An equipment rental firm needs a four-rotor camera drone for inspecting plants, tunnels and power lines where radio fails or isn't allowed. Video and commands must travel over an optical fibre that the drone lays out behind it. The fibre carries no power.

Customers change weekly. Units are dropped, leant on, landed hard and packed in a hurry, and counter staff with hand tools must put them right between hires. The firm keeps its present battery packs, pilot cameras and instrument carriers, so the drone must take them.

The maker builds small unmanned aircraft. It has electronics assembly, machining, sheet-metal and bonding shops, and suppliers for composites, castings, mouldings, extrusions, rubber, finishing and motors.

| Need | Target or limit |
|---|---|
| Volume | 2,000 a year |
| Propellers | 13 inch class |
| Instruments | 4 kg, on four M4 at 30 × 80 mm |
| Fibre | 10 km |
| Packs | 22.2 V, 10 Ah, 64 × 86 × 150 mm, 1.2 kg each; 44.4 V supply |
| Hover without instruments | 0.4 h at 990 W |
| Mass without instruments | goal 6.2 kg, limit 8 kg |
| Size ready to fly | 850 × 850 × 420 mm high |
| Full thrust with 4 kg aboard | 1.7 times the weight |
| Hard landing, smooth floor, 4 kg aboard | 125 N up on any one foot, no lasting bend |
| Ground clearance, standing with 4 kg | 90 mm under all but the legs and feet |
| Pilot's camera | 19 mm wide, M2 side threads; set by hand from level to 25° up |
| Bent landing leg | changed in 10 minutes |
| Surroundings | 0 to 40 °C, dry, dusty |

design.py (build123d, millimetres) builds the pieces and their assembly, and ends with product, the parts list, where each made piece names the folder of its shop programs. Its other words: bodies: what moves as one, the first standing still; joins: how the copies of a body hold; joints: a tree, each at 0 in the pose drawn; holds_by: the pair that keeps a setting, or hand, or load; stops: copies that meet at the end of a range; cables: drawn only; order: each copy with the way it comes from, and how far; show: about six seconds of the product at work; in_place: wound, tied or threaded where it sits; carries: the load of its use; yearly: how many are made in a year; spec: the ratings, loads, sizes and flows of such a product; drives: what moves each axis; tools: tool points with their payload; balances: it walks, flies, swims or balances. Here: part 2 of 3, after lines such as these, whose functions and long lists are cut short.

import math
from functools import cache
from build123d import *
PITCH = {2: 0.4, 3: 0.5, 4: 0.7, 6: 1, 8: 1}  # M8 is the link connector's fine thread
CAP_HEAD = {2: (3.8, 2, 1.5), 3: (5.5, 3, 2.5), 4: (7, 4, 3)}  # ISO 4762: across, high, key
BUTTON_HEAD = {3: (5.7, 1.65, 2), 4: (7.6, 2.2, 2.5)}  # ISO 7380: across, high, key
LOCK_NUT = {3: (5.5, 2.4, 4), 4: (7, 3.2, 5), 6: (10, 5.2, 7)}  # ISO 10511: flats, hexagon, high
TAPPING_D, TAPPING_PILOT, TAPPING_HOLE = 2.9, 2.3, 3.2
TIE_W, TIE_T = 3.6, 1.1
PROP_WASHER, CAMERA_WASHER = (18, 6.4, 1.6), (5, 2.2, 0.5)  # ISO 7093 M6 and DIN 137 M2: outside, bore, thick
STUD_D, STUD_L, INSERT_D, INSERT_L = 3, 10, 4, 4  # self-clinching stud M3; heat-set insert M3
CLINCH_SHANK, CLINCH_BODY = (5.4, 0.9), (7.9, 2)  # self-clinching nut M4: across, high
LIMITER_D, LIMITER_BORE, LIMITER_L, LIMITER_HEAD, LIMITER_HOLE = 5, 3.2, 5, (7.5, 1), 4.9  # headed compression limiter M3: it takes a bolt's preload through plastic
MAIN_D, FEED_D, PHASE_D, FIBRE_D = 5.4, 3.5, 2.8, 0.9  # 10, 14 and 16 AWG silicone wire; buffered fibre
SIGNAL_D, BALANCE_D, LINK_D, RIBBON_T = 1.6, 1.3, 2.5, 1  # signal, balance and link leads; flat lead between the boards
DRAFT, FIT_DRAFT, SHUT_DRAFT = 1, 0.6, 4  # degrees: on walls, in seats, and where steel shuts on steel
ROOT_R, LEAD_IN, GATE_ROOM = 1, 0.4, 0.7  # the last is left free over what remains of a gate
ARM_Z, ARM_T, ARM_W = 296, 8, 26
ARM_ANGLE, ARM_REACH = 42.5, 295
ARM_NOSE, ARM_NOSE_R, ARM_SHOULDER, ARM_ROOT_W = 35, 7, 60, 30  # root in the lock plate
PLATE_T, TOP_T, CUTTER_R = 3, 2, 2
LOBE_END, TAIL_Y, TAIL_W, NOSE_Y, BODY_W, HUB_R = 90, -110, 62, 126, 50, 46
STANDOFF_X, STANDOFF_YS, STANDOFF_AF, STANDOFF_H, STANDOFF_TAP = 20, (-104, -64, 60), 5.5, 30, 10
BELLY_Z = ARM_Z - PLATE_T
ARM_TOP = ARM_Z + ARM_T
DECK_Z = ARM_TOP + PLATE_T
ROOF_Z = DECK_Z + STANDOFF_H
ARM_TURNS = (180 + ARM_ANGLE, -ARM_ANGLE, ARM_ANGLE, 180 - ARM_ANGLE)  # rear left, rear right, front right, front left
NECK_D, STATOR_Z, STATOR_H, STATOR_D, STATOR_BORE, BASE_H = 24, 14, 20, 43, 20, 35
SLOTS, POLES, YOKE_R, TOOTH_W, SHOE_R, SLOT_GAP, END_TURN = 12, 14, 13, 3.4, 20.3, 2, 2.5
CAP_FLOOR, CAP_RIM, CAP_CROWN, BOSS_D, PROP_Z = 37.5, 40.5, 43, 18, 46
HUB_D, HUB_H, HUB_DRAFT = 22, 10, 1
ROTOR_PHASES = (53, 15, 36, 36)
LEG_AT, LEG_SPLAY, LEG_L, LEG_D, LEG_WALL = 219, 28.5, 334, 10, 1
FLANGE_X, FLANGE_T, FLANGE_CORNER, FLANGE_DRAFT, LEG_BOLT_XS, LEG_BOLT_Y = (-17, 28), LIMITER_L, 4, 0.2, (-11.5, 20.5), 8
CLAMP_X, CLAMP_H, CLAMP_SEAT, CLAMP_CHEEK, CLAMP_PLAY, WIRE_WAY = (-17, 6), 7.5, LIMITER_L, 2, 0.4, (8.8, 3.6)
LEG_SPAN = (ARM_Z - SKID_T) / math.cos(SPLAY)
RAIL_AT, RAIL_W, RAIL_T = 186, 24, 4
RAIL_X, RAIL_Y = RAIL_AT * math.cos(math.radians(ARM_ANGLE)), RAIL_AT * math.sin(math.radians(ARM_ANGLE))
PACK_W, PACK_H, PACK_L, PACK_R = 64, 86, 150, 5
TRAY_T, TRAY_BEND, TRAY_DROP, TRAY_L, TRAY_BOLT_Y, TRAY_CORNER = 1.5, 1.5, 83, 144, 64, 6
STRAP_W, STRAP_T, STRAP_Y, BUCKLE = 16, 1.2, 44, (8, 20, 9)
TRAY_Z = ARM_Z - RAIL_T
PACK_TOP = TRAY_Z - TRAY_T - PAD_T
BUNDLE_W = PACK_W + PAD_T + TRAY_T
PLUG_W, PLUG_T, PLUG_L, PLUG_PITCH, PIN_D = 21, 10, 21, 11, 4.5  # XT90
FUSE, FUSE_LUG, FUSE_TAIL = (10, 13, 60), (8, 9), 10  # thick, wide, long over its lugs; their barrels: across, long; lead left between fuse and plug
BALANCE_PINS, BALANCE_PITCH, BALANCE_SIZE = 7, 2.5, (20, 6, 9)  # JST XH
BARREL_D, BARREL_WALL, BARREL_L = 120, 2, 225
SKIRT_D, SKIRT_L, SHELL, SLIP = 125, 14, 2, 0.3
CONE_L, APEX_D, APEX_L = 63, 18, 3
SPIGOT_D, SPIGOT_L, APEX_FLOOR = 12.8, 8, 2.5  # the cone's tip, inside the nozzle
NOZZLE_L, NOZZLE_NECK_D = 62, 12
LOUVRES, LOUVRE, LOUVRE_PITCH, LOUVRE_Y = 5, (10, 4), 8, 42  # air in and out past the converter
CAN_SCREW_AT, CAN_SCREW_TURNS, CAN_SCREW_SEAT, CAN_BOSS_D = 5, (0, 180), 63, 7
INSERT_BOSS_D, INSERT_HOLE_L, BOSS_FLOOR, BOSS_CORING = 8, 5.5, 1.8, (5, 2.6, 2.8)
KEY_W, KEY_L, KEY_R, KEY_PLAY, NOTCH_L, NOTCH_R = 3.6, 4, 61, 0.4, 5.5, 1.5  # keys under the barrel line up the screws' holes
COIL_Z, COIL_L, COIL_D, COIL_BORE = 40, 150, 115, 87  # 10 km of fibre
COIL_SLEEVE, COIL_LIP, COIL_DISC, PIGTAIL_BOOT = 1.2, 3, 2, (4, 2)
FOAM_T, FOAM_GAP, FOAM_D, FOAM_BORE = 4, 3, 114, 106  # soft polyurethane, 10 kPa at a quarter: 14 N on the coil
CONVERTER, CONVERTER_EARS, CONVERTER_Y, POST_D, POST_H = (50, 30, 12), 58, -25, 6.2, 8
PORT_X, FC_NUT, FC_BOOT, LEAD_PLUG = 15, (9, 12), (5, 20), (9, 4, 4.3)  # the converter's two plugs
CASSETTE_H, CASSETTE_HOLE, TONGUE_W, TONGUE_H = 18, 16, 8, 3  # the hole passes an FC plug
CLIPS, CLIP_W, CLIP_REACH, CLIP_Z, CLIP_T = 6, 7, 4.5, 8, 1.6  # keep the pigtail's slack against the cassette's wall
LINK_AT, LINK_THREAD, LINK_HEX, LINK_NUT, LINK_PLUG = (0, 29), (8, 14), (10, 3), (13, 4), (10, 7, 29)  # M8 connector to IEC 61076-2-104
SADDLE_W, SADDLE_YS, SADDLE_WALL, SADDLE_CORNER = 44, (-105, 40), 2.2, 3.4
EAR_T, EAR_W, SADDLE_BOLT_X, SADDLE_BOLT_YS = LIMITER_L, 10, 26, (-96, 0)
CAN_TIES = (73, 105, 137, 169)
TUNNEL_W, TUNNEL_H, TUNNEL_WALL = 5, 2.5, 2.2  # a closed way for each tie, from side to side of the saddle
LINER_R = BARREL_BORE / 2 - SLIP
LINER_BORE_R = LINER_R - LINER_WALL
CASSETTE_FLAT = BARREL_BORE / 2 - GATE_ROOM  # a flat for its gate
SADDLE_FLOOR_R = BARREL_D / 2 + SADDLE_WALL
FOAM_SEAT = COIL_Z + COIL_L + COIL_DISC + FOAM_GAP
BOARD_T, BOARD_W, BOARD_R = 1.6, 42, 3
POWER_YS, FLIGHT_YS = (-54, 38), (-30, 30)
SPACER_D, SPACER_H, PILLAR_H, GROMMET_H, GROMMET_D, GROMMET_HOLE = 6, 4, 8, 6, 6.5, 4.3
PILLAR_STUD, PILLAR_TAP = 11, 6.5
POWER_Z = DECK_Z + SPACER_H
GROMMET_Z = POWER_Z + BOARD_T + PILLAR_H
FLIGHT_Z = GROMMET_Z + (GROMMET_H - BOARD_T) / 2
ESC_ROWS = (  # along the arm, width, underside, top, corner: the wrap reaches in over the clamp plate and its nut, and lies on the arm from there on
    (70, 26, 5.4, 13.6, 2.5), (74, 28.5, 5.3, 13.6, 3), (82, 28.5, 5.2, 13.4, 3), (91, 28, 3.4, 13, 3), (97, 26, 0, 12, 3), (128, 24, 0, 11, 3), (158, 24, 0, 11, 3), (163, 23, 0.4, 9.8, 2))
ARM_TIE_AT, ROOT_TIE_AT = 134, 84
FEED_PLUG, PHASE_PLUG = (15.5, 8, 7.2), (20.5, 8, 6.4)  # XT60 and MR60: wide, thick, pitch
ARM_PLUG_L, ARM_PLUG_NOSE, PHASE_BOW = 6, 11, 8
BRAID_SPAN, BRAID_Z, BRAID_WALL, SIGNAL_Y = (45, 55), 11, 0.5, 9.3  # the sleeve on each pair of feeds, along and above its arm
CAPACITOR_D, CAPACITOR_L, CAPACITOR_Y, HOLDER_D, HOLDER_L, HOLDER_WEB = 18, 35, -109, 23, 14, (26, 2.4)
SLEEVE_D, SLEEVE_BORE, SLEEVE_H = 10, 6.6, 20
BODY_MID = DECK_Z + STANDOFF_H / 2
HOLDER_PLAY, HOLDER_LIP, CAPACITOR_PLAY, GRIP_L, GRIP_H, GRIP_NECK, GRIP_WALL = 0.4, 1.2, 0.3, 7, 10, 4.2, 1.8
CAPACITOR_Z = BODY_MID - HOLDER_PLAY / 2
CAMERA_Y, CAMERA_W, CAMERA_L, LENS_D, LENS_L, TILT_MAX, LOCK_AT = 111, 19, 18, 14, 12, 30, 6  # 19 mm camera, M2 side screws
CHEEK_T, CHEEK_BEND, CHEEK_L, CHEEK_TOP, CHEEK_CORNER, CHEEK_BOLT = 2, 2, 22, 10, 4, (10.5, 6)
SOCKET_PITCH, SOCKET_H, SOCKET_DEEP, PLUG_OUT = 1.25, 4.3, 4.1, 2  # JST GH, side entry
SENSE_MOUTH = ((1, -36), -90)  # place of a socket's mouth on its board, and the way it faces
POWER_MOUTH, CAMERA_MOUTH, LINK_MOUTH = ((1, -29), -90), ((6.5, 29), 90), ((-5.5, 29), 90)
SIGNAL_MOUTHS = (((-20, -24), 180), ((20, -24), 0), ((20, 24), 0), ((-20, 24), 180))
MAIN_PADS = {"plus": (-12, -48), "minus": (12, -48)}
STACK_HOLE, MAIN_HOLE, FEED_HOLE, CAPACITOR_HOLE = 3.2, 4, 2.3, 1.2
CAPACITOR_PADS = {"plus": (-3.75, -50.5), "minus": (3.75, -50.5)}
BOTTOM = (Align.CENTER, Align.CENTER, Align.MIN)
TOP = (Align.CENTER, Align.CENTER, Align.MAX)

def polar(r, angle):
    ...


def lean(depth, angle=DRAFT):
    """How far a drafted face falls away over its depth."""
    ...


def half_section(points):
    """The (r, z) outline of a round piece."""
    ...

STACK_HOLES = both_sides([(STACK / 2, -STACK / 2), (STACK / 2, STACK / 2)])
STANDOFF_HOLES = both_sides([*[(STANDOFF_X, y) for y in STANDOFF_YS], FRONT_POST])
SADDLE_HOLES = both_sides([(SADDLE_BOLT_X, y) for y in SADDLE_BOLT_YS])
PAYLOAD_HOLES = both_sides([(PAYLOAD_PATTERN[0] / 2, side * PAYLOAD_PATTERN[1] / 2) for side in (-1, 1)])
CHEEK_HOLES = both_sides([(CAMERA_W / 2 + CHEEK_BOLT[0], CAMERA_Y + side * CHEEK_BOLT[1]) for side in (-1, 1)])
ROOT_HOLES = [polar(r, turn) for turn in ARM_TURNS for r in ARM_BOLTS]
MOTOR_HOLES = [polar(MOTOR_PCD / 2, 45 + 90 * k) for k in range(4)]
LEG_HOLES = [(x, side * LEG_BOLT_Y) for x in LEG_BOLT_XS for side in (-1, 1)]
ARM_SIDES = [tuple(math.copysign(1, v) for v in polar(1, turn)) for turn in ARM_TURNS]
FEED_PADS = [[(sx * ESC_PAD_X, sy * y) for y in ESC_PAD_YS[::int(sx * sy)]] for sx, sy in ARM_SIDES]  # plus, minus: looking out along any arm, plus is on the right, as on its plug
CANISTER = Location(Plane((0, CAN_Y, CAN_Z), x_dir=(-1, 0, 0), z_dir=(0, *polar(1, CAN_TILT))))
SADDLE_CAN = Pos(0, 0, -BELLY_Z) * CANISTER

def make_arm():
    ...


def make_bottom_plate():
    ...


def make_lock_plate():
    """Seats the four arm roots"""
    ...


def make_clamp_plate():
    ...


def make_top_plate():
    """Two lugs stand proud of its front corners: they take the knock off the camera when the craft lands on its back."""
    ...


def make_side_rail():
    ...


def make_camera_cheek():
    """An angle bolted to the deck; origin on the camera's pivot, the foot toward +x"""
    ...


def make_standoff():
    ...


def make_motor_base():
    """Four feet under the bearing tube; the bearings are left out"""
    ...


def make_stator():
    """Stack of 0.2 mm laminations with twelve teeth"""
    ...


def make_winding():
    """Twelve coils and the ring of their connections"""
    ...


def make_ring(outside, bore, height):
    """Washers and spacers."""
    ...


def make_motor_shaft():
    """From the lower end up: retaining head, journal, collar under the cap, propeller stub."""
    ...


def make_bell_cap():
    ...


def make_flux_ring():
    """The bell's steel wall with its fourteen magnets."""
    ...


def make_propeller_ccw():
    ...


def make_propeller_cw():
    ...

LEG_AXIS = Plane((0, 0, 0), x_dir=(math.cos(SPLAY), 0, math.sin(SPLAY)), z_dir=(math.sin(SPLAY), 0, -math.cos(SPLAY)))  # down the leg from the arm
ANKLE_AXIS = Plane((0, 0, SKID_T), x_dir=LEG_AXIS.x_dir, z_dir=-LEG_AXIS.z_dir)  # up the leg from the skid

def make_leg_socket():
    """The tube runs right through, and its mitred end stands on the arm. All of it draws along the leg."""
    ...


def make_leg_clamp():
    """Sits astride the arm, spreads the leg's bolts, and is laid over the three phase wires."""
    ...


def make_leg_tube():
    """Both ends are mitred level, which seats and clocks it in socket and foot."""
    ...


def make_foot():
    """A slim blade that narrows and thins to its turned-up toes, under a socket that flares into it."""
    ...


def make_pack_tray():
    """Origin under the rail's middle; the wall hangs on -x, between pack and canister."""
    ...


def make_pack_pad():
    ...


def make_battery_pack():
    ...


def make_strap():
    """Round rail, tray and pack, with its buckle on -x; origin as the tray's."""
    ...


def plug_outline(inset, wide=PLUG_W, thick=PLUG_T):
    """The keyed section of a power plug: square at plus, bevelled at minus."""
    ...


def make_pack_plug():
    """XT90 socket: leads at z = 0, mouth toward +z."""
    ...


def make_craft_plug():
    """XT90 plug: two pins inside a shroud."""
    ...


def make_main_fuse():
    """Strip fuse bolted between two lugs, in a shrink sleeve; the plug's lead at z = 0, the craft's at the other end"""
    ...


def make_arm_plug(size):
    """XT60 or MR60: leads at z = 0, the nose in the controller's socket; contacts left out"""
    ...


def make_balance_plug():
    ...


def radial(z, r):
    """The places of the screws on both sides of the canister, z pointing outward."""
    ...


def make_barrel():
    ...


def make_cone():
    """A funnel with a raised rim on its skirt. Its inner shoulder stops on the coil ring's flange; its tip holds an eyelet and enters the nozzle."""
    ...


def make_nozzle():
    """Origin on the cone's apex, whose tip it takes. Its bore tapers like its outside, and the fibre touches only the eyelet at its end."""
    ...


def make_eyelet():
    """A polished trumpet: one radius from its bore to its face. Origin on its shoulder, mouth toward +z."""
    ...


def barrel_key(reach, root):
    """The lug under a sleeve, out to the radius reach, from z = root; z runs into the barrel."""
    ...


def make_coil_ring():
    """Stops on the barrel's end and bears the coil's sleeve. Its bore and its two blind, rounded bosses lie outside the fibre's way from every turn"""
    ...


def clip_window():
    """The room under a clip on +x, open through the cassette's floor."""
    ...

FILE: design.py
def make_fibre_cassette():
    """An open cup ahead of the coil, for the converter and the pigtail's slack, which are plugged and laid before the end cap goes on; origin under its floor"""
    hole, inner, foot = CASSETTE_HOLE / 2, LINER_BORE_R, LINER_R - lean(CASSETTE_H, FIT_DRAFT)
    corner = (inner - lean(CASSETTE_H - SHELL), SHELL)
    with BuildPart() as cassette:
        with BuildSketch(Plane.XZ) as section:
            Polygon((hole + 0.5, 0), (foot - 0.5, 0), (foot, 0.5), (LINER_R, CASSETTE_H), (inner, CASSETTE_H), corner, (hole + 1, SHELL), (hole, SHELL / 2), align=None)
            fillet(section.vertices().sort_by_distance(corner)[0], ROOT_R)
        revolve(axis=Axis.Z)
        split(bisect_by=Plane((0, CASSETTE_FLAT, CASSETTE_H), z_dir=(0, 1, -lean(1, FIT_DRAFT))), keep=Keep.BOTTOM)
        with BuildPart():  # the tongue lies under the barrel's notch, and the end cap takes it
            revolve(half_section([(inner, CASSETTE_H), (LINER_R, CASSETTE_H), (LINER_R - lean(TONGUE_H), CASSETTE_H + TONGUE_H), (inner + lean(TONGUE_H), CASSETTE_H + TONGUE_H)]), Axis.Z)
            with BuildSketch(Plane.XZ):
                with Locations((0, CASSETTE_H)):
                    Trapezoid(TONGUE_W, TONGUE_H, 70, align=(Align.CENTER, Align.MIN))
            extrude(amount=BARREL_D, mode=Mode.INTERSECT)
        with BuildPart(mode=Mode.PRIVATE) as clip:
            with BuildSketch(Plane.XY.offset(CLIP_Z)):
                with Locations((inner - CLIP_REACH, 0)):
                    Rectangle(CLIP_REACH + 0.5, CLIP_W, align=(Align.MIN, Align.CENTER))
            extrude(amount=CLIP_T, taper=SHUT_DRAFT)
        with PolarLocations(0, CLIPS):
            add(clip.part)
            add(clip_window(), mode=Mode.SUBTRACT)
        with BuildPart(mode=Mode.PRIVATE) as post:
            root = POST_D / 2 + lean(POST_H - SHELL)
            revolve(half_section([(0, SHELL), (root + 0.5, SHELL), (root, SHELL + 0.5), (POST_D / 2, POST_H), (0, POST_H)]), Axis.Z)
        with Locations((0, CONVERTER_Y)), GridLocations(CONVERTER_EARS, 0, 2, 1):
            add(post.part)
            Hole(TAPPING_PILOT / 2)
    return cassette.part


def make_end_cap():
    """A plug in the barrel's front end, at z = 0. It carries the link socket, and presses the cassette and its foam on the coil"""
    outer, inner, end = BARREL_D / 2, LINER_BORE_R, FOAM_SEAT + CASSETTE_H - BARREL_L
    corner, rim, face = (inner - lean(-end), 0), LINER_R - lean(-end, FIT_DRAFT), LINER_R - INSERT_HOLE_L
    with BuildPart() as boss:  # on +x, joined to the lid
        with BuildSketch(Plane.YZ.offset(face - 1)):
            with Locations((0, -CAN_SCREW_AT)):
                Circle(INSERT_BOSS_D / 2)
                Trapezoid(INSERT_BOSS_D + 2 * lean(CAN_SCREW_AT), CAN_SCREW_AT, 90 - DRAFT, align=(Align.CENTER, Align.MAX), rotation=180)
        extrude(amount=inner - face + 1.5)
        split(bisect_by=Plane((face, 0, -CAN_SCREW_AT), z_dir=(1, 0, lean(1))))
    with BuildPart() as cap:
        with BuildSketch(Plane.XZ) as section:
            Polygon((0, 0), corner, (inner, end), (rim - 0.5, end), (rim, end + 0.5), (LINER_R, 0), (outer, 0), (outer - lean(SHELL), SHELL - 0.6), (outer - 0.6, SHELL), (0, SHELL), align=None)
            fillet(section.vertices().sort_by_distance(corner)[0], ROOT_R)
        revolve(axis=Axis.Z)
        with BuildSketch(Plane.XZ):  # notch for the cassette's tongue
            with Locations((0, end)):
                Trapezoid(TONGUE_W + KEY_PLAY, TONGUE_H + KEY_PLAY, 70, align=(Align.CENTER, Align.MIN))
        extrude(amount=BARREL_D, mode=Mode.SUBTRACT)
        add(barrel_key(outer - SLIP, 0), rotation=(0, 180, 0))
        with PolarLocations(0, len(CAN_SCREW_TURNS), CAN_SCREW_TURNS[0]):
            add(boss.part)
        with Locations(*radial(-CAN_SCREW_AT, LINER_R)):
            Hole(INSERT_D / 2, INSERT_HOLE_L + 1)
        with BuildSketch(Plane.XY.offset(SHELL)):  # thins the lid over each boss
            with PolarLocations((face + LINER_R) / 2, len(CAN_SCREW_TURNS), CAN_SCREW_TURNS[0]):
                SlotOverall(*BOSS_CORING[:2], rotation=90)
        extrude(amount=-BOSS_CORING[2], taper=SHUT_DRAFT, mode=Mode.SUBTRACT)
        with BuildSketch():  # keeps the socket from turning
            with Locations(LINK_AT):
                RegularPolygon(LINK_HEX[0] / 2 + SLIP / 2 + 1.6, 6, major_radius=False)
                RegularPolygon(LINK_HEX[0] / 2 + SLIP / 2, 6, major_radius=False, mode=Mode.SUBTRACT)
        extrude(amount=-LINK_HEX[1], taper=DRAFT)
        with Locations(LINK_AT):
            Hole((LINK_THREAD[0] + SLIP) / 2)
        with BuildSketch():
            with GridLocations(LOUVRE_PITCH, 2 * LOUVRE_Y, LOUVRES, 2):
                SlotOverall(*LOUVRE, rotation=90)
        extrude(amount=SHELL, taper=-DRAFT, mode=Mode.SUBTRACT)
    return cap.part


def make_fibre_coil():
    """Self-supporting turns, bonded in a sleeve that is open aft and shut ahead by a disc. The pigtail leaves on the axis, so the coil goes in at any turn"""
    outer, turns, bore = COIL_D / 2, COIL_D / 2 - COIL_SLEEVE, COIL_BORE / 2
    with BuildPart() as coil:
        revolve(half_section([(bore, 0), (turns, 0), (turns, -COIL_LIP), (outer, -COIL_LIP), (outer, COIL_L + COIL_DISC), (0, COIL_L + COIL_DISC), (0, COIL_L), (bore, COIL_L)]), Axis.Z)
        with Locations((0, 0, COIL_L + COIL_DISC)):
            Cylinder(PIGTAIL_BOOT[0] / 2, PIGTAIL_BOOT[1], align=BOTTOM)
    return coil.part


def make_foam_ring():
    """Presses on the coil's disc, clear of the fibre"""
    return make_ring(FOAM_D, FOAM_BORE, FOAM_T)


def make_canister_socket():
    """Fitted from inside the end cap; origin on its flange"""
    with BuildPart() as socket:
        with BuildSketch():
            RegularPolygon(LINK_HEX[0] / 2, 6, major_radius=False)
        extrude(amount=-LINK_HEX[1])
        Cylinder(LINK_THREAD[0] / 2, LINK_THREAD[1], align=BOTTOM)
    return socket.part


def make_link_plug():
    """Coupling nut, moulded grip and boot; origin on its mouth. Pins and key are left out"""
    across, thread, length = LINK_PLUG
    r, bore, nut = across / 2, LINK_THREAD[0] / 2, thread + 2
    with BuildPart() as plug:
        revolve(half_section([(bore, 0), (r, 0), (r, nut), (r - 1, nut), (r - 1, nut + 1), (r - 0.5, nut + 1), (r - 0.5, length - 8), (LINK_D, length), (0, length), (0, thread), (bore, thread)]), Axis.Z)
    return plug.part


def make_optical_converter():
    """Video and serial over one fibre: case with two ears, and on its upper edge the FC plug and the lead's plug"""
    with BuildPart() as unit:
        with BuildSketch():
            RectangleRounded(*CONVERTER[:2], 2)
        extrude(amount=CONVERTER[2])
        with BuildSketch():
            SlotCenterToCenter(CONVERTER_EARS, 9)
        extrude(amount=2)
        with GridLocations(CONVERTER_EARS, 0, 2, 1):
            Hole(TAPPING_HOLE / 2)
        with Locations(Location((-PORT_X, CONVERTER[1] / 2, CONVERTER[2] / 2), (-90, 0, 0))):
            for across, length in (FC_NUT, FC_BOOT):
                Cylinder(across / 2, length, align=BOTTOM)
        with Locations((PORT_X, CONVERTER[1] / 2, CONVERTER[2] / 2)):
            Box(*LEAD_PLUG)
    return unit.part


def tie_tunnel(k, wall=0.0):
    """The section of tie k's way across the saddle, or with wall that of its cover. The rear flank stands upright; the first tunnel's is the saddle's own wall."""
    def spot(along, r):
        at = (SADDLE_CAN * Pos(0, r, CAN_TIES[k] + along)).position
        return at.Y, at.Z

    roof, low, half = SADDLE_FLOOR_R + TUNNEL_H + wall, BARREL_D / 2 - 2 * TUNNEL_W, TUNNEL_W / 2 + wall
    rear, front = spot(-half - (TUNNEL_W / 2 + 0.5 + wall / 4 if k == 0 else 0), roof), spot(half, low)
    with BuildSketch(Plane.YZ) as section:
        Polygon(rear, (rear[0] - lean(rear[1] - front[1], SHUT_DRAFT), front[1]), front, spot(half, roof), align=None)
        fillet(section.vertices().sort_by(Axis.Y)[-2:], ROOT_R / 2 + wall)
    return section.sketch


def make_saddle():
    """A wedge-shaped tub between frame and barrel, open at the top; origin under the frame's centre."""
    length, middle, deep = SADDLE_YS[1] - SADDLE_YS[0], (0, sum(SADDLE_YS) / 2), BARREL_D * 0.6
    with BuildPart() as saddle:
        with BuildSketch():
            with Locations(middle):
                RectangleRounded(SADDLE_W, length, SADDLE_CORNER)
        extrude(amount=-deep, taper=DRAFT)
        with BuildSketch():
            with Locations(*[(0, y) for y in SADDLE_BOLT_YS]):
                SlotCenterToCenter(2 * SADDLE_BOLT_X, EAR_W)
        extrude(amount=-EAR_T, taper=DRAFT)
        with BuildPart(mode=Mode.SUBTRACT) as hollow:
            with BuildSketch():
                with Locations(middle):
                    Rectangle(SADDLE_W - 2 * SADDLE_WALL, length - 2 * SADDLE_WALL)
            extrude(amount=-deep, taper=DRAFT)
            with Locations(SADDLE_CAN):
                Cylinder(SADDLE_FLOOR_R, 3 * BARREL_L, mode=Mode.SUBTRACT)
            for k in range(len(CAN_TIES)):
                extrude(tie_tunnel(k, TUNNEL_WALL), SADDLE_W, both=True, mode=Mode.SUBTRACT)
            below = hollow.edges().filter_by(lambda edge: edge.center().Z < -1)
            blended = below.filter_by(Axis.X).sort_by(Axis.Y)[1:]  # along the tunnels' covers
            fillet(below - blended, SADDLE_CORNER - SADDLE_WALL)
        with BuildPart(mode=Mode.SUBTRACT):  # each tunnel opens toward both sides, and its floor follows the barrel
            for k in range(len(CAN_TIES)):
                extrude(tie_tunnel(k), SADDLE_W / 2 + 1, both=True, taper=-FIT_DRAFT)
            with Locations(SADDLE_CAN):
                Cylinder(SADDLE_FLOOR_R, 3 * BARREL_L, mode=Mode.SUBTRACT)
        with Locations(SADDLE_CAN):
            Cylinder(BARREL_D / 2, 3 * BARREL_L, mode=Mode.SUBTRACT)
        with Locations(*[Pos(x, y, -EAR_T) * Rot(180, 0, 0) for x, y in SADDLE_HOLES]):
            CounterSinkHole(LIMITER_HOLE / 2, LIMITER_HOLE / 2 + LEAD_IN, EAR_T, 90)
    return saddle.part


def make_canister_tie():
    """Round the barrel and through a tunnel of the saddle, its head underneath."""
    r, floor = BARREL_D / 2, SADDLE_FLOOR_R
    edge = math.degrees(math.asin(SADDLE_W / 2 / floor))
    leave = edge + math.degrees(math.acos(r / floor))
    with BuildPart() as tie:
        with BuildSketch() as loop:
            with BuildLine():
                ThreePointArc(polar(floor, 90 - edge), (0, floor), polar(floor, 90 + edge))
                Line(polar(floor, 90 + edge), polar(r, 90 + leave))
                ThreePointArc(polar(r, 90 + leave), (0, -r), polar(r, 90 - leave))
                Line(polar(r, 90 - leave), polar(floor, 90 - edge))
            bundle = make_face().face()
            offset(amount=TIE_T)
            add(bundle, mode=Mode.SUBTRACT)
        extrude(amount=TIE_W / 2, both=True)
        with Locations((0, -r - 2.3)):
            Box(6, 4, TIE_W + 2.4)
    return tie.part


# ---------------------------------------------------------------- electrics
def board(ys, hole):
    with BuildPart() as plate:
        with BuildSketch():
            with Locations((0, sum(ys) / 2)):
                RectangleRounded(BOARD_W, ys[1] - ys[0], BOARD_R)
        extrude(amount=BOARD_T)
        with Locations(*STACK_HOLES):
            Hole(hole / 2)
    return plate.part


def make_power_board():
    feeds = [pad for pair in FEED_PADS for pad in pair]
    with BuildPart() as plate:
        add(board(POWER_YS, STACK_HOLE))
        for spots, hole in ((MAIN_PADS.values(), MAIN_HOLE), (feeds, FEED_HOLE), (CAPACITOR_PADS.values(), CAPACITOR_HOLE)):
            with Locations(*spots):
                Hole(hole / 2)
    return plate.part


def make_flight_board():
    return board(FLIGHT_YS, GROMMET_HOLE)


def make_socket(ways):
    """Origin under the mouth, which faces +x. JST GH socket and its plug as one solid"""
    with BuildPart() as socket:
        Box(SOCKET_DEEP, (ways - 1) * SOCKET_PITCH + 4.5, SOCKET_H, align=(Align.MAX, Align.CENTER, Align.MIN))
        with Locations((0, 0, 0.6)):
            Box(PLUG_OUT, (ways - 1) * SOCKET_PITCH + 2.5, SOCKET_H - 1.2, align=(Align.MIN, Align.CENTER, Align.MIN))
    return socket.part


def make_grommet(outside, waist, bore, height, panel):
    with BuildPart() as grommet:
        lip = (height - panel) / 2
        revolve(half_section([(bore / 2, 0), (outside / 2, 0), (outside / 2, lip), (waist / 2, lip), (waist / 2, lip + panel), (outside / 2, lip + panel), (outside / 2, height), (bore / 2, height)]), Axis.Z)
    return grommet.part


def make_stack_pillar():
    """Clamps the power board; its stud carries the flight board's grommet"""
    with BuildPart() as pillar:
        with BuildSketch():
            RegularPolygon(LOCK_NUT[3][0] / 2, 6, major_radius=False)
        extrude(amount=PILLAR_H)
        Cylinder(3 / 2, PILLAR_H + PILLAR_STUD, align=BOTTOM)
        Cylinder(3 / 2, PILLAR_TAP, align=BOTTOM, mode=Mode.SUBTRACT)
    return pillar.part


ESC_PORTS = [(Plane((x + side * ARM_PLUG_L, 0, (low + high) / 2), x_dir=(0, 1, 0), z_dir=(-side, 0, 0)), size)
             for (x, _, low, high, _), side, size in ((ESC_ROWS[0], -1, FEED_PLUG), (ESC_ROWS[-1], 1, PHASE_PLUG))]


def make_speed_controller():
    """Board, heat sink and input capacitors in one shrunk wrap, with a keyed socket in each end: supply inboard, phases outboard. Origin as the arm's, on top of it."""
    with BuildPart() as unit:
        for x, width, low, high, corner in ESC_ROWS:
            with BuildSketch(Plane.YZ.offset(x)):
                with Locations((0, low)):
                    RectangleRounded(width, high - low, corner, align=(Align.CENTER, Align.MIN))
        loft(ruled=True)
        for port, size in ESC_PORTS:
            with BuildSketch(port.offset(ARM_PLUG_L)):
                add(plug_outline(0.8, *size[:2]))
            extrude(amount=ARM_PLUG_NOSE, mode=Mode.SUBTRACT)
    return unit.part


def make_feed_sleeve():
    """Braid that holds a pair of feeds together over the arm's inner bolt; along +x from its inner end."""
    with BuildPart() as sleeve:
        with BuildSketch(Plane.YZ):
            SlotCenterToCenter(FEED_D, FEED_D + 2 * BRAID_WALL)
            SlotCenterToCenter(FEED_D, FEED_D, mode=Mode.SUBTRACT)
        extrude(amount=BRAID_SPAN[1] - BRAID_SPAN[0])
    return sleeve.part


def make_arm_tie(at, width, below):
    """Round a controller and what it lies on, which is so wide and reaches so far below the arm's top."""
    _, case, _, high, corner = [row for row in ESC_ROWS if row[0] < at][-1]
    with BuildPart() as tie:
        with BuildSketch(Plane.YZ) as loop:
            side = [(width / 2, -below), (width / 2, 0), (case / 2, high)]
            Polygon(*side, *[(-y, z) for y, z in side[::-1]], align=None)
            fillet(loop.vertices().group_by(Axis.Y)[-1], corner)
            bundle = loop.face()
            offset(amount=TIE_T)
            add(bundle, mode=Mode.SUBTRACT)
        extrude(amount=TIE_W / 2, both=True)
        with Locations((0, 0, high + 0.3)):
            Box(TIE_W + 2, 5.5, 3.6, align=BOTTOM)
    return tie.part


def make_capacitor():
    """Can with its scored vent at z = 0."""
    with BuildPart() as can:
        Cylinder(CAPACITOR_D / 2, CAPACITOR_L, align=BOTTOM)
        fillet(can.edges().filter_by(GeomType.CIRCLE), 1)
        with PolarLocations(0, 3, 90):
            Box(6, 0.6, 0.3, align=(Align.MIN, Align.CENTER, Align.MIN), mode=Mode.SUBTRACT)
    return can.part


def make_capacitor_holder():
    """A ring on a web between two sleeves, which slip over the rear standoffs and leave their tops free for a spanner; origin at the ring's centre. It draws along y, both ways from the web."""
    back, deck, web = CAPACITOR_Y - STANDOFF_YS[0], DECK_Z - CAPACITOR_Z, HOLDER_WEB[1] / 2
    rear, bore, leads = back - HOLDER_LIP, (CAPACITOR_D + CAPACITOR_PLAY) / 2, [(x, deck + GRIP_H / 2) for x, _ in MAIN_PADS.values()]
    with BuildPart() as holder:
        with Locations((0, 0, deck)):
            with GridLocations(2 * STANDOFF_X, 0, 2, 1):
                Cylinder(SLEEVE_D / 2, SLEEVE_H, align=BOTTOM)
            Box(2 * STANDOFF_X, 2 * web, SLEEVE_H, align=BOTTOM)
        with BuildSketch(Plane.XZ):
            RectangleRounded(HOLDER_WEB[0], STANDOFF_H - HOLDER_PLAY, 2 * ROOT_R)
        extrude(amount=web, both=True)
        with BuildSketch(Plane.XZ):  # two hoods that grip the main leads and keep them off the plate's edge
            with Locations(*leads):
                Circle(MAIN_D / 2 + GRIP_WALL)
                Rectangle(MAIN_D + 2 * GRIP_WALL, GRIP_H / 2, align=(Align.CENTER, Align.MAX))
        extrude(amount=GRIP_L - web, taper=DRAFT)
        for length in (-rear, -HOLDER_L - rear):
            with BuildSketch(Plane.XZ):
                Circle(HOLDER_D / 2)
            extrude(amount=length, taper=DRAFT)
        with BuildSketch(Plane.XZ.offset(-web)):  # open slots
            with Locations(*leads):
                Circle(MAIN_D / 2)
                Polygon((GRIP_NECK / 2, 0), (-GRIP_NECK / 2, 0), (-GRIP_NECK / 2, -MAIN_D / 2), (-MAIN_D / 2, -GRIP_H / 2 - 1), (MAIN_D / 2, -GRIP_H / 2 - 1), (GRIP_NECK / 2, -MAIN_D / 2), align=None)
        extrude(amount=GRIP_L + 1, taper=-FIT_DRAFT, mode=Mode.SUBTRACT)
        with BuildSketch(Plane.XZ.offset(-back)):
            Circle(bore)
        extrude(amount=-HOLDER_L, taper=-FIT_DRAFT, mode=Mode.SUBTRACT)
        with Locations(Plane.XZ):
            Hole(CAPACITOR_D / 2 - 1)
        with BuildSketch(Plane.XY.offset(deck + SLEEVE_H)):  # the bores open downward, which leads them onto the standoffs
            with GridLocations(2 * STANDOFF_X, 0, 2, 1):
                Circle(SLEEVE_BORE / 2)
        extrude(amount=-SLEEVE_H, taper=-FIT_DRAFT, mode=Mode.SUBTRACT)
    return holder.part


def make_camera():
    """Origin on the pivot, looking along +y."""
    with BuildPart() as camera:
        Box(CAMERA_W, CAMERA_L, CAMERA_W)
        chamfer(camera.edges().filter_by(Axis.Y), 1.5)
        with BuildSketch(Plane.XZ.offset(-CAMERA_L / 2)):
            Circle(LENS_D / 2 - 1)
        extrude(amount=-LENS_L / 2)
        with BuildSketch(Plane.XZ.offset(-(CAMERA_L + LENS_L) / 2)):
            Circle(LENS_D / 2)
        extrude(amount=-LENS_L / 2)
        with BuildSketch(Plane.XZ.offset(-CAMERA_L / 2 - LENS_L)):
            Circle(LENS_D / 2 - 1.5)
        extrude(amount=0.8, mode=Mode.SUBTRACT)
        with Locations(*[Location((side * CAMERA_W / 2, y, 0), (0, side * 90, 0)) for side in (-1, 1) for y in (0, -LOCK_AT)]):
            Cylinder(2 / 2, 4.5, align=TOP, mode=Mode.SUBTRACT)
    return camera.part


# ---------------------------------------------------------------- fasteners
def make_cap_screw(d, length):
    across, high, key = CAP_HEAD[d]
    with BuildPart() as screw:
        revolve(half_section([(0, -length), (0.38 * d, -length), (d / 2, 0.12 * d - length), (d / 2, 0), (across / 2, 0), (across / 2, 0.9 * high), (0.45 * across, high), (0, high)]), Axis.Z)
        with BuildSketch(Plane.XY.offset(high)):
            RegularPolygon(key / 2, 6, major_radius=False)
        extrude(amount=-0.55 * high, mode=Mode.SUBTRACT)
    return screw.part


def make_button_screw(d, length):
    across, high, key = BUTTON_HEAD[d]
    with BuildPart() as screw:
        with BuildSketch(Plane.XZ):
            with BuildLine():
                Polyline((0.22 * across, high), (0, high), (0, -length), (0.38 * d, -length), (d / 2, 0.12 * d - length), (d / 2, 0), (across / 2, 0), (across / 2, 0.15 * high))
                RadiusArc((across / 2, 0.15 * high), (0.22 * across, high), -0.55 * across)
            make_face()
        revolve(axis=Axis.Z)
        with BuildSketch(Plane.XY.offset(high)):
            RegularPolygon(key / 2, 6, major_radius=False)
        extrude(amount=-0.6 * high, mode=Mode.SUBTRACT)
    return screw.part


def make_tapping_screw(length):
    r = TAPPING_D / 2
    with BuildPart() as screw:
        revolve(half_section([(0, -length), (0.3, -length), (r, 2.3 - length), (r, 0), (2.75, 0), (2.75, 1.4), (1.8, 2.4), (0, 2.4)]), Axis.Z)
        with Locations((0, 0, 2.4)), PolarLocations(0, 2, 0, 180):
            Box(3, 0.7, 1.3, align=TOP, mode=Mode.SUBTRACT)
    return screw.part


def make_lock_nut(d):
    flats, hexagon, high = LOCK_NUT[d]
    with BuildPart() as nut:
        with BuildSketch():
            RegularPolygon(flats / 2, 6, major_radius=False)
        extrude(amount=hexagon)
        revolve(half_section([(0, hexagon), (0.47 * flats, hexagon), (0.4 * flats, high), (0, high)]), Axis.Z)
        Hole(d / 2)
    return nut.part


def make_thin_nut(d, flats, high):
    with BuildPart() as nut:
        with BuildSketch():
            RegularPolygon(flats / 2, 6, major_radius=False)
        extrude(amount=high)
        Hole(d / 2)
    return nut.part


def make_clinch_nut():
    with BuildPart() as nut:
        Cylinder(CLINCH_BODY[0] / 2, CLINCH_BODY[1], align=BOTTOM)
        Cylinder(CLINCH_SHANK[0] / 2, CLINCH_SHANK[1], align=TOP)
        Hole(4 / 2)
    return nut.part


def make_limiter():
    """Origin under its head; the knurl is left out"""
    with BuildPart() as limiter:
        Cylinder(LIMITER_HEAD[0] / 2, LIMITER_HEAD[1], align=BOTTOM)
        Cylinder(LIMITER_D / 2, LIMITER_L, align=TOP)
        chamfer(limiter.edges().sort_by(Axis.Z)[0], 0.2)
        Hole(LIMITER_BORE / 2)
    return limiter.part


def make_stud():
    with BuildPart() as stud:
        Cylinder(STUD_D / 2, STUD_L, align=BOTTOM)
        chamfer(stud.edges().sort_by(Axis.Z)[-1], 0.12 * STUD_D)
    return stud.part


def make_insert():
    with BuildPart() as insert:
        Cylinder(INSERT_D / 2, INSERT_L, align=TOP)
        Hole(3 / 2)
    return insert.part


# ---------------------------------------------------------------- places
FLIP = Rot(180, 0, 0)
ARMS = [Rot(0, 0, turn) * Pos(0, 0, ARM_Z) for turn in ARM_TURNS]
ARM_TOPS = [arm * Pos(0, 0, ARM_T) for arm in ARMS]
MOTORS = [top * Pos(ARM_REACH, 0) for top in ARM_TOPS]
ROTORS = [motor * Rot(0, 0, phase - turn) for motor, phase, turn in zip(MOTORS, ROTOR_PHASES, ARM_TURNS)]
HIPS = [arm * Pos(LEG_AT, 0) for arm in ARMS]
LEGS = [hip * LEG_AXIS.location for hip in HIPS]
FEET = [leg * Pos(0, 0, LEG_SPAN) * FLIP * ANKLE_AXIS.location.inverse() for leg in LEGS]
CLAMP_SEATS = [hip * Pos(x, y, ARM_T + CLAMP_SEAT) for hip in HIPS for x, y in LEG_HOLES[:2]]
FLANGE_SEATS = [hip * Pos(x, y, -FLANGE_T) * FLIP for hip in HIPS for x, y in LEG_HOLES]
EAR_SEATS = [Pos(x, y, BELLY_Z - EAR_T) * FLIP for x, y in SADDLE_HOLES]
ON_LIMITER = Pos(0, 0, LIMITER_HEAD[1])
BRAIDS = [top * Pos(BRAID_SPAN[0], 0, BRAID_Z) for top in ARM_TOPS]
FEED_PLUGS, PHASE_PLUGS = ([top * port.location for top in ARM_TOPS] for port, _ in ESC_PORTS)
TRAYS = [Pos(-RAIL_X, 0, TRAY_Z) * Rot(0, 0, 180), Pos(RAIL_X, 0, TRAY_Z)]
PACKS = [tray * Pos((BUNDLE_W - PACK_W) / 2, 0, PACK_TOP - TRAY_Z) for tray in TRAYS]
PACK_PADS = [pack * side for pack in PACKS for side in (Pos(0, 0, 0), Pos(-PACK_W / 2, 0, -PACK_H / 2) * Rot(0, -90, 0))]  # under the tray's roof, and on its wall
CAMERA = Pos(0, CAMERA_Y, BODY_MID)
CAMERA_SEATS = [CAMERA * Pos(side * (CAMERA_W / 2 + CHEEK_T), y) * Rot(0, side * 90, 0) for side in (-1, 1) for y in (0, -LOCK_AT)]
NOZZLE = CANISTER * Pos(0, 0, -CONE_L)
END_CAP = CANISTER * Pos(0, 0, BARREL_L)
CASSETTE = CANISTER * Pos(0, 0, FOAM_SEAT)
CONVERTER_AT = CASSETTE * Pos(0, CONVERTER_Y, POST_H)
LINK_PORT = END_CAP * Pos(*LINK_AT)
LINK_PLUG_AT = LINK_PORT * Pos(0, 0, LINK_THREAD[1] - LINK_PLUG[1])
SENSE_SOCKETS = [Pos(*at, z + BOARD_T) * Rot(0, 0, turn) for (at, turn), z in ((SENSE_MOUTH, POWER_Z), (POWER_MOUTH, FLIGHT_Z))]
CAMERA_SOCKET, LINK_SOCKET, *SIGNAL_SOCKETS = [Pos(*at, FLIGHT_Z + BOARD_T) * Rot(0, 0, turn) for at, turn in (CAMERA_MOUTH, LINK_MOUTH, *SIGNAL_MOUTHS)]


def hanging(at, way, across):
    """A plug on its leads: they enter at `at`, and it points along `way`."""
    z = Vector(way).normalized()
    return Plane(at, x_dir=Vector(across) - z * z.dot(Vector(across)), z_dir=z).location


PACK_PLUGS = [hanging((-154, -116, 233), (0.1, -1, -0.15), (0.65, 0, -0.76)), hanging((118, -112, 220), (-0.4, -0.3, -1), (1, 0, -0.4))]
CRAFT_PLUGS = [hanging((-90, -128, 238), (-0.74, 0.125, -0.66), (0, -0.7, -0.7)), hanging((76, -130, 221), (0.61, 0.06, -0.79), (0.8, 0, 0.6))]
MAIN_FUSES = [plug * Pos(pole * PLUG_PITCH / 2, 0, -FUSE_TAIL) for plug, pole in zip(CRAFT_PLUGS, (-1, 1))]  # in the main lead of each plug, not in the bridge
BALANCE_PLUGS = [hanging((-128, -108, 230), (0, -0.2, -1), (1, 0, -0.1)), hanging((141, -106, 238), (0.1, -0.4, -1), (1, 0, 0.05))]

if __name__ == "__main__":
    arm, rail, cheek = make_arm(), make_side_rail(), make_camera_cheek()
    base, stator, winding, shaft, cap, flux_ring = make_motor_base(), make_stator(), make_winding(), make_motor_shaft(), make_bell_cap(), make_flux_ring()

    prop_washer, feed_plug, phase_plug = make_ring(*PROP_WASHER), make_arm_plug(FEED_PLUG), make_arm_plug(PHASE_PLUG)
    socket, clamp, tube, foot = make_leg_socket(), make_leg_clamp(), make_leg_tube(), make_foot()
    tray, pad, pack, strap = make_pack_tray(), make_pack_pad(), make_battery_pack(), make_strap()
    pack_plug, craft_plug, balance_plug, main_fuse = make_pack_plug(), make_craft_plug(), make_balance_plug(), make_main_fuse()
    eyelet, can_tie, esc = make_eyelet(), make_canister_tie(), make_speed_controller()
    arm_tie, root_tie = make_arm_tie(ARM_TIE_AT, ARM_W, ARM_T), make_arm_tie(ROOT_TIE_AT, ARM_ROOT_W, ARM_T + PLATE_T)
    standoff, pillar, stud, clinch_nut, insert = make_standoff(), make_stack_pillar(), make_stud(), make_clinch_nut(), make_insert()
    tail_spacer, stack_spacer = make_ring(SPACER_D, 3.2, ARM_T), make_ring(SPACER_D, 3.2, SPACER_H)
    grommet = make_grommet(GROMMET_D, GROMMET_HOLE, 3, GROMMET_H, BOARD_T)
    nut3, nut4, nut6 = (make_lock_nut(d) for d in (3, 4, 6))
    m3x8, m3x10, m3x20, m3x25 = (make_button_screw(3, length) for length in (8, 10, 20, 25))
    m4x16, m4x18, m4x14, m2x6, roof_screw = make_button_screw(4, 16), make_button_screw(4, 18), make_cap_screw(4, 14), make_cap_screw(2, 6), make_cap_screw(3, 8)
    converter_screw, limiter, feed_sleeve = make_tapping_screw(9.5), make_limiter(), make_feed_sleeve()
    assembly = Compound(children=[
        Pos(0, 0, BELLY_Z) * make_bottom_plate(),  # Bottom plate-1
        Pos(0, 0, ARM_Z) * make_lock_plate(),  # Lock plate-1
        *[place * arm for place in ARMS],  # Arm
        Pos(0, 0, ARM_TOP) * make_clamp_plate(),  # Clamp plate-1
        Pos(0, 0, ROOF_Z) * make_top_plate(),  # Top plate-1
        *[Pos(x, y, BELLY_Z) * FLIP * m4x16 for x, y in ROOT_HOLES],  # Arm bolt
        *[Pos(x, y, DECK_Z) * clinch_nut for x, y in ROOT_HOLES],  # Arm nut
        *[Pos(x, y, DECK_Z) * standoff for x, y in STANDOFF_HOLES],  # Standoff
        *[Pos(x, y, ARM_TOP) * stud for x, y in STANDOFF_HOLES],  # Deck stud
        *[Pos(x, y, ROOF_Z + TOP_T) * roof_screw for x, y in STANDOFF_HOLES],  # Roof screw
        *[Pos(x, y, ROOF_Z) * FLIP * clinch_nut for x, y in PAYLOAD_HOLES],  # Payload nut
        *[place * base for place in MOTORS],  # Motor base
        *[place * stator for place in MOTORS],  # Stator
        *[place * winding for place in MOTORS],  # Winding
        *[place * Pos(x, y, -ARM_T) * FLIP * m4x14 for place in MOTORS for x, y in MOTOR_HOLES],  # Motor screw
        *[place * shaft for place in ROTORS],  # Motor shaft
        *[place * cap for place in ROTORS],  # Bell cap
        *[place * flux_ring for place in ROTORS],  # Flux ring
        *[place * Pos(0, 0, PROP_Z) * make_propeller_ccw() for place in ROTORS[0::2]],  # Propeller CCW
        *[place * Pos(0, 0, PROP_Z) * make_propeller_cw() for place in ROTORS[1::2]],  # Propeller CW
        *[place * Pos(0, 0, PROP_Z + HUB_H) * prop_washer for place in ROTORS],  # Propeller washer
        *[place * Pos(0, 0, PROP_Z + HUB_H + PROP_WASHER[2]) * nut6 for place in ROTORS],  # Propeller nut
        *[place * socket for place in HIPS],  # Leg socket
        *[place * Pos(0, 0, ARM_T) * clamp for place in HIPS],  # Leg clamp
        *[place * limiter for place in CLAMP_SEATS],  # Clamp limiter
        *[place * limiter for place in FLANGE_SEATS],  # Socket limiter
        *[place * ON_LIMITER * m3x25 for place in CLAMP_SEATS],  # Clamp screw
        *[place * Pos(x, y, ARM_T) * m3x20 for place in HIPS for x, y in LEG_HOLES[2:]],  # Socket screw
        *[place * ON_LIMITER * nut3 for place in FLANGE_SEATS],  # Socket nut
        *[place * tube for place in LEGS],  # Leg tube
        *[place * foot for place in FEET],  # Foot
        *[place * rail for place in TRAYS],  # Side rail
        *[place * Pos(RAIL_AT, 0) * m4x18 for place in ARM_TOPS],  # Rail bolt
        *[place * Pos(RAIL_AT, 0, -RAIL_T) * FLIP * nut4 for place in ARMS],  # Rail nut
        *[place * tray for place in TRAYS],  # Pack tray
        *[place * Pos(0, y, -TRAY_T) * stud for place in TRAYS for y in (-TRAY_BOLT_Y, TRAY_BOLT_Y)],  # Tray screw
        *[place * Pos(0, y, RAIL_T) * nut3 for place in TRAYS for y in (-TRAY_BOLT_Y, TRAY_BOLT_Y)],  # Tray nut
        *[place * pad for place in PACK_PADS],  # Pack pad
        *[place * pack for place in PACKS],  # Battery pack
        *[Pos(x, y, TRAY_Z) * strap for x in (-RAIL_X, RAIL_X) for y in (-STRAP_Y, STRAP_Y)],  # Strap
        *[place * pack_plug for place in PACK_PLUGS],  # Pack plug
        *[place * balance_plug for place in BALANCE_PLUGS],  # Balance plug
        *[place * craft_plug for place in CRAFT_PLUGS],  # Craft plug
        *[place * main_fuse for place in MAIN_FUSES],  # Main fuse
        Pos(0, 0, BELLY_Z) * make_saddle(),  # Saddle-1
        *[Pos(x, y, ARM_Z) * tail_spacer for x, y in SADDLE_HOLES[:2]],  # Tail spacer
        *[Pos(x, y, DECK_Z) * m3x25 for x, y in SADDLE_HOLES],  # Saddle bolt
        *[place * limiter for place in EAR_SEATS],  # Saddle limiter
        *[place * ON_LIMITER * nut3 for place in EAR_SEATS],  # Saddle nut
        CANISTER * make_barrel(),  # Barrel-1
        CANISTER * make_cone(),  # Cone-1
        NOZZLE * make_nozzle(),  # Nozzle-1
        *[NOZZLE * place * eyelet for place in (Pos(0, 0, -NOZZLE_L) * FLIP, Pos(0, 0, APEX_FLOOR))],  # Eyelet
        CANISTER * make_coil_ring(),  # Coil ring-1
        CANISTER * Pos(0, 0, COIL_Z) * make_fibre_coil(),  # Fibre coil-1
        CASSETTE * Pos(0, 0, -FOAM_T) * make_foam_ring(),  # Foam ring-1
        CASSETTE * make_fibre_cassette(),  # Fibre cassette-1
        CONVERTER_AT * make_optical_converter(),  # Optical converter-1
        *[CONVERTER_AT * Pos(side * CONVERTER_EARS / 2, 0, 2) * converter_screw for side in (-1, 1)],  # Converter screw
        END_CAP * make_end_cap(),  # End cap-1
        LINK_PORT * make_canister_socket(),  # Canister socket-1
        LINK_PORT * Pos(0, 0, SHELL) * make_thin_nut(LINK_THREAD[0], *LINK_NUT),  # Link nut-1
        LINK_PLUG_AT * make_link_plug(),  # Link plug-1
        *[CANISTER * place * insert for z in (CAN_SCREW_AT, BARREL_L - CAN_SCREW_AT) for place in radial(z, LINER_R - 0.1)],  # Canister insert
        *[CANISTER * place * m3x10 for place in radial(CAN_SCREW_AT, CAN_SCREW_SEAT)],  # Canister screw
        *[END_CAP * place * m3x8 for place in radial(-CAN_SCREW_AT, BARREL_D / 2)],  # End screw
        *[CANISTER * Pos(0, 0, z) * can_tie for z in CAN_TIES],  # Canister tie
        *[Pos(x, y, BELLY_Z) * FLIP * m3x25 for x, y in STACK_HOLES],  # Stack screw
        *[Pos(x, y, DECK_Z) * stack_spacer for x, y in STACK_HOLES],  # Stack spacer
        Pos(0, 0, POWER_Z) * make_power_board(),  # Power board-1
        *[Pos(x, y, POWER_Z + BOARD_T) * pillar for x, y in STACK_HOLES],  # Stack pillar
        *[Pos(x, y, GROMMET_Z) * grommet for x, y in STACK_HOLES],  # Board grommet
        Pos(0, 0, FLIGHT_Z) * make_flight_board(),  # Flight board-1
        *[place * make_socket(4) for place in SENSE_SOCKETS],  # Sense socket
        *[place * make_socket(2) for place in SIGNAL_SOCKETS],  # Signal socket
        CAMERA_SOCKET * make_socket(3),  # Camera socket-1
        LINK_SOCKET * make_socket(5),  # Link socket-1
        *[Pos(x, y, GROMMET_Z + GROMMET_H) * nut3 for x, y in STACK_HOLES],  # Stack nut
        *[place * esc for place in ARM_TOPS],  # Speed controller
        *[place * feed_plug for place in FEED_PLUGS],  # Feed plug
        *[place * feed_sleeve for place in BRAIDS],  # Feed sleeve
        *[place * phase_plug for place in PHASE_PLUGS],  # Phase plug
        *[place * Pos(ARM_TIE_AT, 0) * arm_tie for place in ARM_TOPS],  # Arm tie
        *[place * Pos(ROOT_TIE_AT, 0) * root_tie for place in ARM_TOPS],  # Root tie
        Pos(0, STANDOFF_YS[0], CAPACITOR_Z) * make_capacitor_holder(),  # Capacitor holder-1
        Pos(0, CAPACITOR_Y, CAPACITOR_Z) * Rot(-90, 0, 0) * make_capacitor(),  # Capacitor-1
        *[CAMERA * Rot(0, 0, turn) * Pos(CAMERA_W / 2, 0) * cheek for turn in (180, 0)],  # Camera cheek
        *[Pos(x, y, DECK_Z + CHEEK_T) * m3x10 for x, y in CHEEK_HOLES],  # Cheek screw
        *[Pos(x, y, ARM_TOP) * FLIP * nut3 for x, y in CHEEK_HOLES],  # Cheek nut
        CAMERA * make_camera(),  # Camera-1
        *[place * make_ring(*CAMERA_WASHER) for place in CAMERA_SEATS],  # Camera washer
        *[place * Pos(0, 0, CAMERA_WASHER[2]) * m2x6 for place in CAMERA_SEATS],  # Camera screw
    ])


# ---------------------------------------------------------------- wiring
RED, BLACK = "#b3202c rubber", "black rubber"
POWER_EXITS, BALANCE_EXITS = (-3, -17), (8, 3)  # where the leads leave each pack, across its rear end
HERE = Location()


def via(place, point, way, body="frame"):
    """A point of a cable and its direction there, given in the coordinates of place."""
    at = (place * Pos(*point)).position
    return [body, list(at), list(((place * Pos(*Vector(point) + Vector(way))).position - at).normalized())]


def cable(d, finish, *through):
    return {"d": d, "finish": finish, "through": list(through)}


def mouth(socket, way):
    return via(socket, (PLUG_OUT, 0, SOCKET_H / 2), (way, 0, 0))


def terminal(plug, pole, way):
    """The solder cup of a power plug: pole -1 is plus."""
    return via(plug, (pole * PLUG_PITCH / 2, 0, 0), (0, 0, way))


def arm_cables(k):
    """Feed and signal to the controller on arm k, and the three phases on to its motor. All four are alike: red on the plug's square side, pole -1."""
    top, (sx, sy) = ARM_TOPS[k], ARM_SIDES[k]
    inner, lane, way, side = ESC_ROWS[0][0], WIRE_WAY[0] / 3, WIRE_WAY[1] / 2, -sx * sy
    level = ESC_PORTS[0][0].origin.Z
    feeds = [cable(FEED_D, finish, via(HERE, (*pad, POWER_Z + BOARD_T), (sx * 0.8, sy * 0.3, 0.5)),
                   *[via(top, (x, pole * FEED_D / 2, BRAID_Z), (1, 0, 0)) for x in BRAID_SPAN], via(FEED_PLUGS[k], (pole * FEED_PLUG[2] / 2, 0, 0), (0.2 * pole, -0.15, 1)))
             for pad, pole, finish in zip(FEED_PADS[k], (-1, 1), (RED, BLACK))]
    signal = cable(SIGNAL_D, "white plastic", mouth(SIGNAL_SOCKETS[k], 1), via(top, (50, side * SIGNAL_Y, 17), (1, 0.15 * side, -0.5)), via(top, (inner, side * SIGNAL_Y, level), (1, 0, -0.1)))
    phases = [cable(PHASE_D, BLACK, via(PHASE_PLUGS[k], (n * PHASE_PLUG[2], 0, 0), (0, 0.4, -1)), via(top, (RAIL_AT - 3, n * (PHASE_PLUG[2] - 1), PHASE_BOW), (1, -0.15 * n, -0.1)),
                    via(top, (LEG_AT + CLAMP_X[0], n * lane, way), (1, 0, -0.1)), via(top, (LEG_AT + CLAMP_X[1] + 1, n * lane, way), (1, 0, 0)),
                    via(top, (ARM_REACH - 32, n * lane, 4), (1, 0, 0.15)), via(top, (ARM_REACH - 15, n * lane, STATOR_Z - END_TURN - 0.5), (1, 0, 1)))
              for n in (-1, 0, 1)]
    return [*feeds, signal, *phases]


def pack_cables(k):
    """The power and balance leads that leave the rear end of pack k."""
    rear = Pos(PACKS[k].position) * Pos(0, -PACK_L / 2)
    power = [cable(MAIN_D, finish, via(rear, (POWER_EXITS[k] + 2.5 * pole, 0, -12 - 2 * pole), (0, -1, -0.6)), terminal(PACK_PLUGS[k], pole, 1))
             for pole, finish in ((-1, RED), (1, BLACK))]
    balance = [cable(BALANCE_D, RED if n else BLACK, via(rear, (BALANCE_EXITS[k] + 1.4 * (BALANCE_PINS // 2 - n), 0, -8), (0, -1, -0.3)),
                     via(BALANCE_PLUGS[k], (BALANCE_PITCH * (BALANCE_PINS // 2 - n), 0, 0), (0, 0, 1))) for n in range(BALANCE_PINS)]
    return power + balance


def board_cables():
    pad_z = POWER_Z + BOARD_T

    def to_tail(x, y):
        return [via(HERE, (x, y, pad_z), (0, -1, 0.75)), via(HERE, (x, y - 16, pad_z + 4.5), (0, -1, -0.05)),
                *[via(HERE, (x, TAIL_Y + run, DECK_Z + GRIP_H / 2), (0, -1, 0)) for run in (GRIP_L, 0)]]

    main = [
        cable(MAIN_D, RED, *to_tail(*MAIN_PADS["plus"]), via(HERE, (-18, -128, 306.5), (-0.56, -0.66, -0.5)), via(HERE, (-32, -133.5, 294), (-0.74, 0.125, -0.66)), via(MAIN_FUSES[0], (0, 0, -FUSE[2]), (0, 0, 1))),
        cable(MAIN_D, BLACK, *to_tail(*MAIN_PADS["minus"]), via(HERE, (17, -128.5, 305.5), (0.45, -0.68, -0.58)), via(HERE, (29, -135, 291), (0.61, 0.06, -0.79)), via(MAIN_FUSES[1], (0, 0, -FUSE[2]), (0, 0, 1))),
        *[cable(MAIN_D, finish, via(fuse, (0, 0, 0), (0, 0, 1)), terminal(plug, pole, 1)) for fuse, plug, pole, finish in zip(MAIN_FUSES, CRAFT_PLUGS, (-1, 1), (RED, BLACK))],
        cable(MAIN_D, BLACK, terminal(CRAFT_PLUGS[0], 1, -1), via(HERE, (-14, -132, 260), (1, 0, 0)), terminal(CRAFT_PLUGS[1], -1, 1))]
    capacitor = [cable(1.6, finish, via(HERE, (x, CAPACITOR_Y + CAPACITOR_L, CAPACITOR_Z), (0, 1, 0)), via(HERE, (x, y - 8, CAPACITOR_Z + 4), (0, 1, 0)), via(HERE, (x, y, pad_z), (0, 0, -1)))
                 for (x, y), finish in zip(CAPACITOR_PADS.values(), (RED, BLACK))]
    rise = FLIGHT_Z - POWER_Z
    sense = cable(RIBBON_T, "white plastic", mouth(SENSE_SOCKETS[0], 1), via(SENSE_SOCKETS[0], (PLUG_OUT + rise / 2, 0, (SOCKET_H + rise) / 2), (0, 0, 1)),
                  via(SENSE_SOCKETS[0], (PLUG_OUT, 0, SOCKET_H / 2 + rise), (-1, 0, 0)), mouth(SENSE_SOCKETS[1], -1))
    camera = cable(SIGNAL_D, "yellow plastic", mouth(CAMERA_SOCKET, 1), via(HERE, (6, 68, BODY_MID + 8), (0, 1, 0)), via(CAMERA, (3, -CAMERA_L / 2, 0), (0, 1, 0), "camera"))
    link = cable(LINK_D, BLACK, mouth(LINK_SOCKET, 1), via(HERE, (-5, 76, DECK_Z), (0, 0.8, -1)), via(HERE, (0, 109, 279), (0, 0.2, -1)), via(LINK_PLUG_AT, (0, 0, LINK_PLUG[2]), (0, 0, -1)))
    inside = cable(LINK_D, BLACK, via(LINK_PORT, (0, 0, -LINK_HEX[1]), (0, 0, -1)),  # one loop, so that it is plugged with the end cap held aside
                   via(CASSETTE, (5, 18.5, 15), (0.5, -1, -0.4)), via(CASSETTE, (26, 6, 18), (1, 0, 0.25)), via(CASSETTE, (41, 21, 18), (0, 1, -0.2)), via(CASSETTE, (28, 35, 13), (-1, 0, -0.2)),
                   via(CASSETTE, (PORT_X, 20, 9), (0, -1, -0.1)), via(CONVERTER_AT, (PORT_X, (CONVERTER[1] + LEAD_PLUG[1]) / 2, CONVERTER[2] / 2), (0, -1, 0)))
    return [*main, *capacitor, sense, camera, link, inside]


def fibres():
    """The two buffered ends of the fibre: the outer one round the cassette to the converter, the inner one stowed in the nozzle until it is spliced to the ground unit's lead."""
    loop = [via(CASSETTE, (*polar(LINER_BORE_R - 2, turn), SHELL + 1.5), (*polar(1, turn + 90), 0)) for turn in range(180, 391, 30)]
    pigtail = cable(FIBRE_D, "yellow plastic", via(CASSETTE, (0, 0, PIGTAIL_BOOT[1] - FOAM_GAP), (0, 0, 1)), via(CASSETTE, (-2.5, 2.5, 7.5), (-1, 1, 1.4)),
                    via(CASSETTE, (-8.5, 8.5, 11), (-1, 1, 0)), via(CASSETTE, (-34, 21, 6), (-1, 0, -0.25)), *loop,
                    via(CASSETTE, (18, 47, 6), (-1, 0.2, 0.15)), via(CASSETTE, (-6, 39, 11), (-1, -1, 0.2)), via(CONVERTER_AT, (-PORT_X, CONVERTER[1] / 2 + FC_BOOT[1], CONVERTER[2] / 2), (0, -1, 0)))
    payout = cable(FIBRE_D, "yellow plastic", via(CANISTER, (0, COIL_BORE / 2, COIL_Z + 5), (0, -0.4, -1)), via(NOZZLE, (0, 0, APEX_FLOOR), (0, 0, -1)), via(NOZZLE, (0, 0, -NOZZLE_L), (0, 0, -1)))
    return [pigtail, payout]


# ---------------------------------------------------------------- product
def copies(name, count, first=1):
    return [f"{name}-{first + k}" for k in range(count)]


def share(name, each, k):
    """The copies of a piece that belong to unit k, counted from 0."""
    return copies(name, each, 1 + each * k)


def put(names, way, travel, place=HERE):
    return {"put": [names] if isinstance(names, str) else names, "from": via(place, (0, 0, 0), way)[2], "travel": travel}


def tapped(d, start, end, male=False):
    return {"male": male, "d": d, "pitch": PITCH[d], "from": list(start), "to": list(end)}


def made(folder, material, finish, **more):
    return {"folder": folder, "material": material, "finish": finish, **more}


def bought(name, material, finish, grams, **more):
    return {"bought": name, "material": material, "finish": finish, "grams": grams, **more}


def black(name):
    return {"bought": name, "finish": "blackened steel"}


UP, DOWN, AFT, AHEAD = (0, 0, 1), (0, 0, -1), (0, -1, 0), (0, 1, 0)
FRAME = "aluminium 6061-T6"
LEG_ALLOY = "aluminium 7075-T6"
CARBON, MOULDED, ANODISED, MOTOR_BLACK = "#27282b anodised", "#18181a plastic", "#1b1b1d anodised", "#151517 paint"
WRAP = "#b9bbc0 plastic"
MOTOR_NAME = "brushless outrunner motor 4320 12N14P, balanced, 260 rpm/V, 60 milliohm, 12S 50.4 V, 24 A continuous, 35 A peak, 1300 W"
PACK_NAME = "lithium-polymer battery pack 6S 22.2 V 10 Ah 150 A, 12 milliohm, bare cells in wrap, for two in series, anti-spark XT90-S and JST XH leads"
FOUR = range(4)
THREAD_LOCKED = [  # every thread in metal without a lock nut, but the two screws that clamp the camera's tilt
    *zip(copies("Arm bolt", 8), copies("Arm nut", 8)), *zip(copies("Stack screw", 4), copies("Stack pillar", 4)),
    *zip(copies("Deck stud", 8), copies("Standoff", 8)), *zip(copies("Roof screw", 8), copies("Standoff", 8)),
    *[(screw, f"Motor base-{k + 1}") for k in FOUR for screw in share("Motor screw", 4, k)], ("Camera screw-1", "Camera-1"), ("Camera screw-3", "Camera-1")]
MOTOR_PARTS = ("Motor base", "Stator", "Winding", "Motor shaft", "Bell cap", "Flux ring")
LIMITER_NAME = "headed compression limiter M3, knurled, 5 x 3.2 x 5, head 7.5 x 1"
THRUST, TOUCHDOWN = 55, 125  # newtons: one rotor at full speed; one foot at 1 m/s on a smooth floor, with the full payload


def motor_steps(k):
    return [put([f"{name}-{k + 1}" for name in MOTOR_PARTS], UP, 15), put(share("Motor screw", 4, k), DOWN, 25)]


def controller_steps(k):
    """Each controller is plugged in before it is tied down."""
    n = k + 1
    return [{"group": f"controller {n}", "steps": [{"put": [f"Speed controller-{n}"]}, put(f"Feed plug-{n}", DOWN, 10, FEED_PLUGS[k]), put(f"Phase plug-{n}", DOWN, 10, PHASE_PLUGS[k])]},
            put(f"@controller {n}", UP, 15)]


def tray_steps(k):
    pads = [put(pad, DOWN, 10, place) for pad, place in zip(share("Pack pad", 2, k), PACK_PADS[2 * k:])]
    return [{"group": f"tray {k + 1}", "steps": [{"put": [f"Pack tray-{k + 1}"]}, put(share("Tray screw", 2, k), DOWN, 15), *pads]}, put(f"@tray {k + 1}", DOWN, 15)]
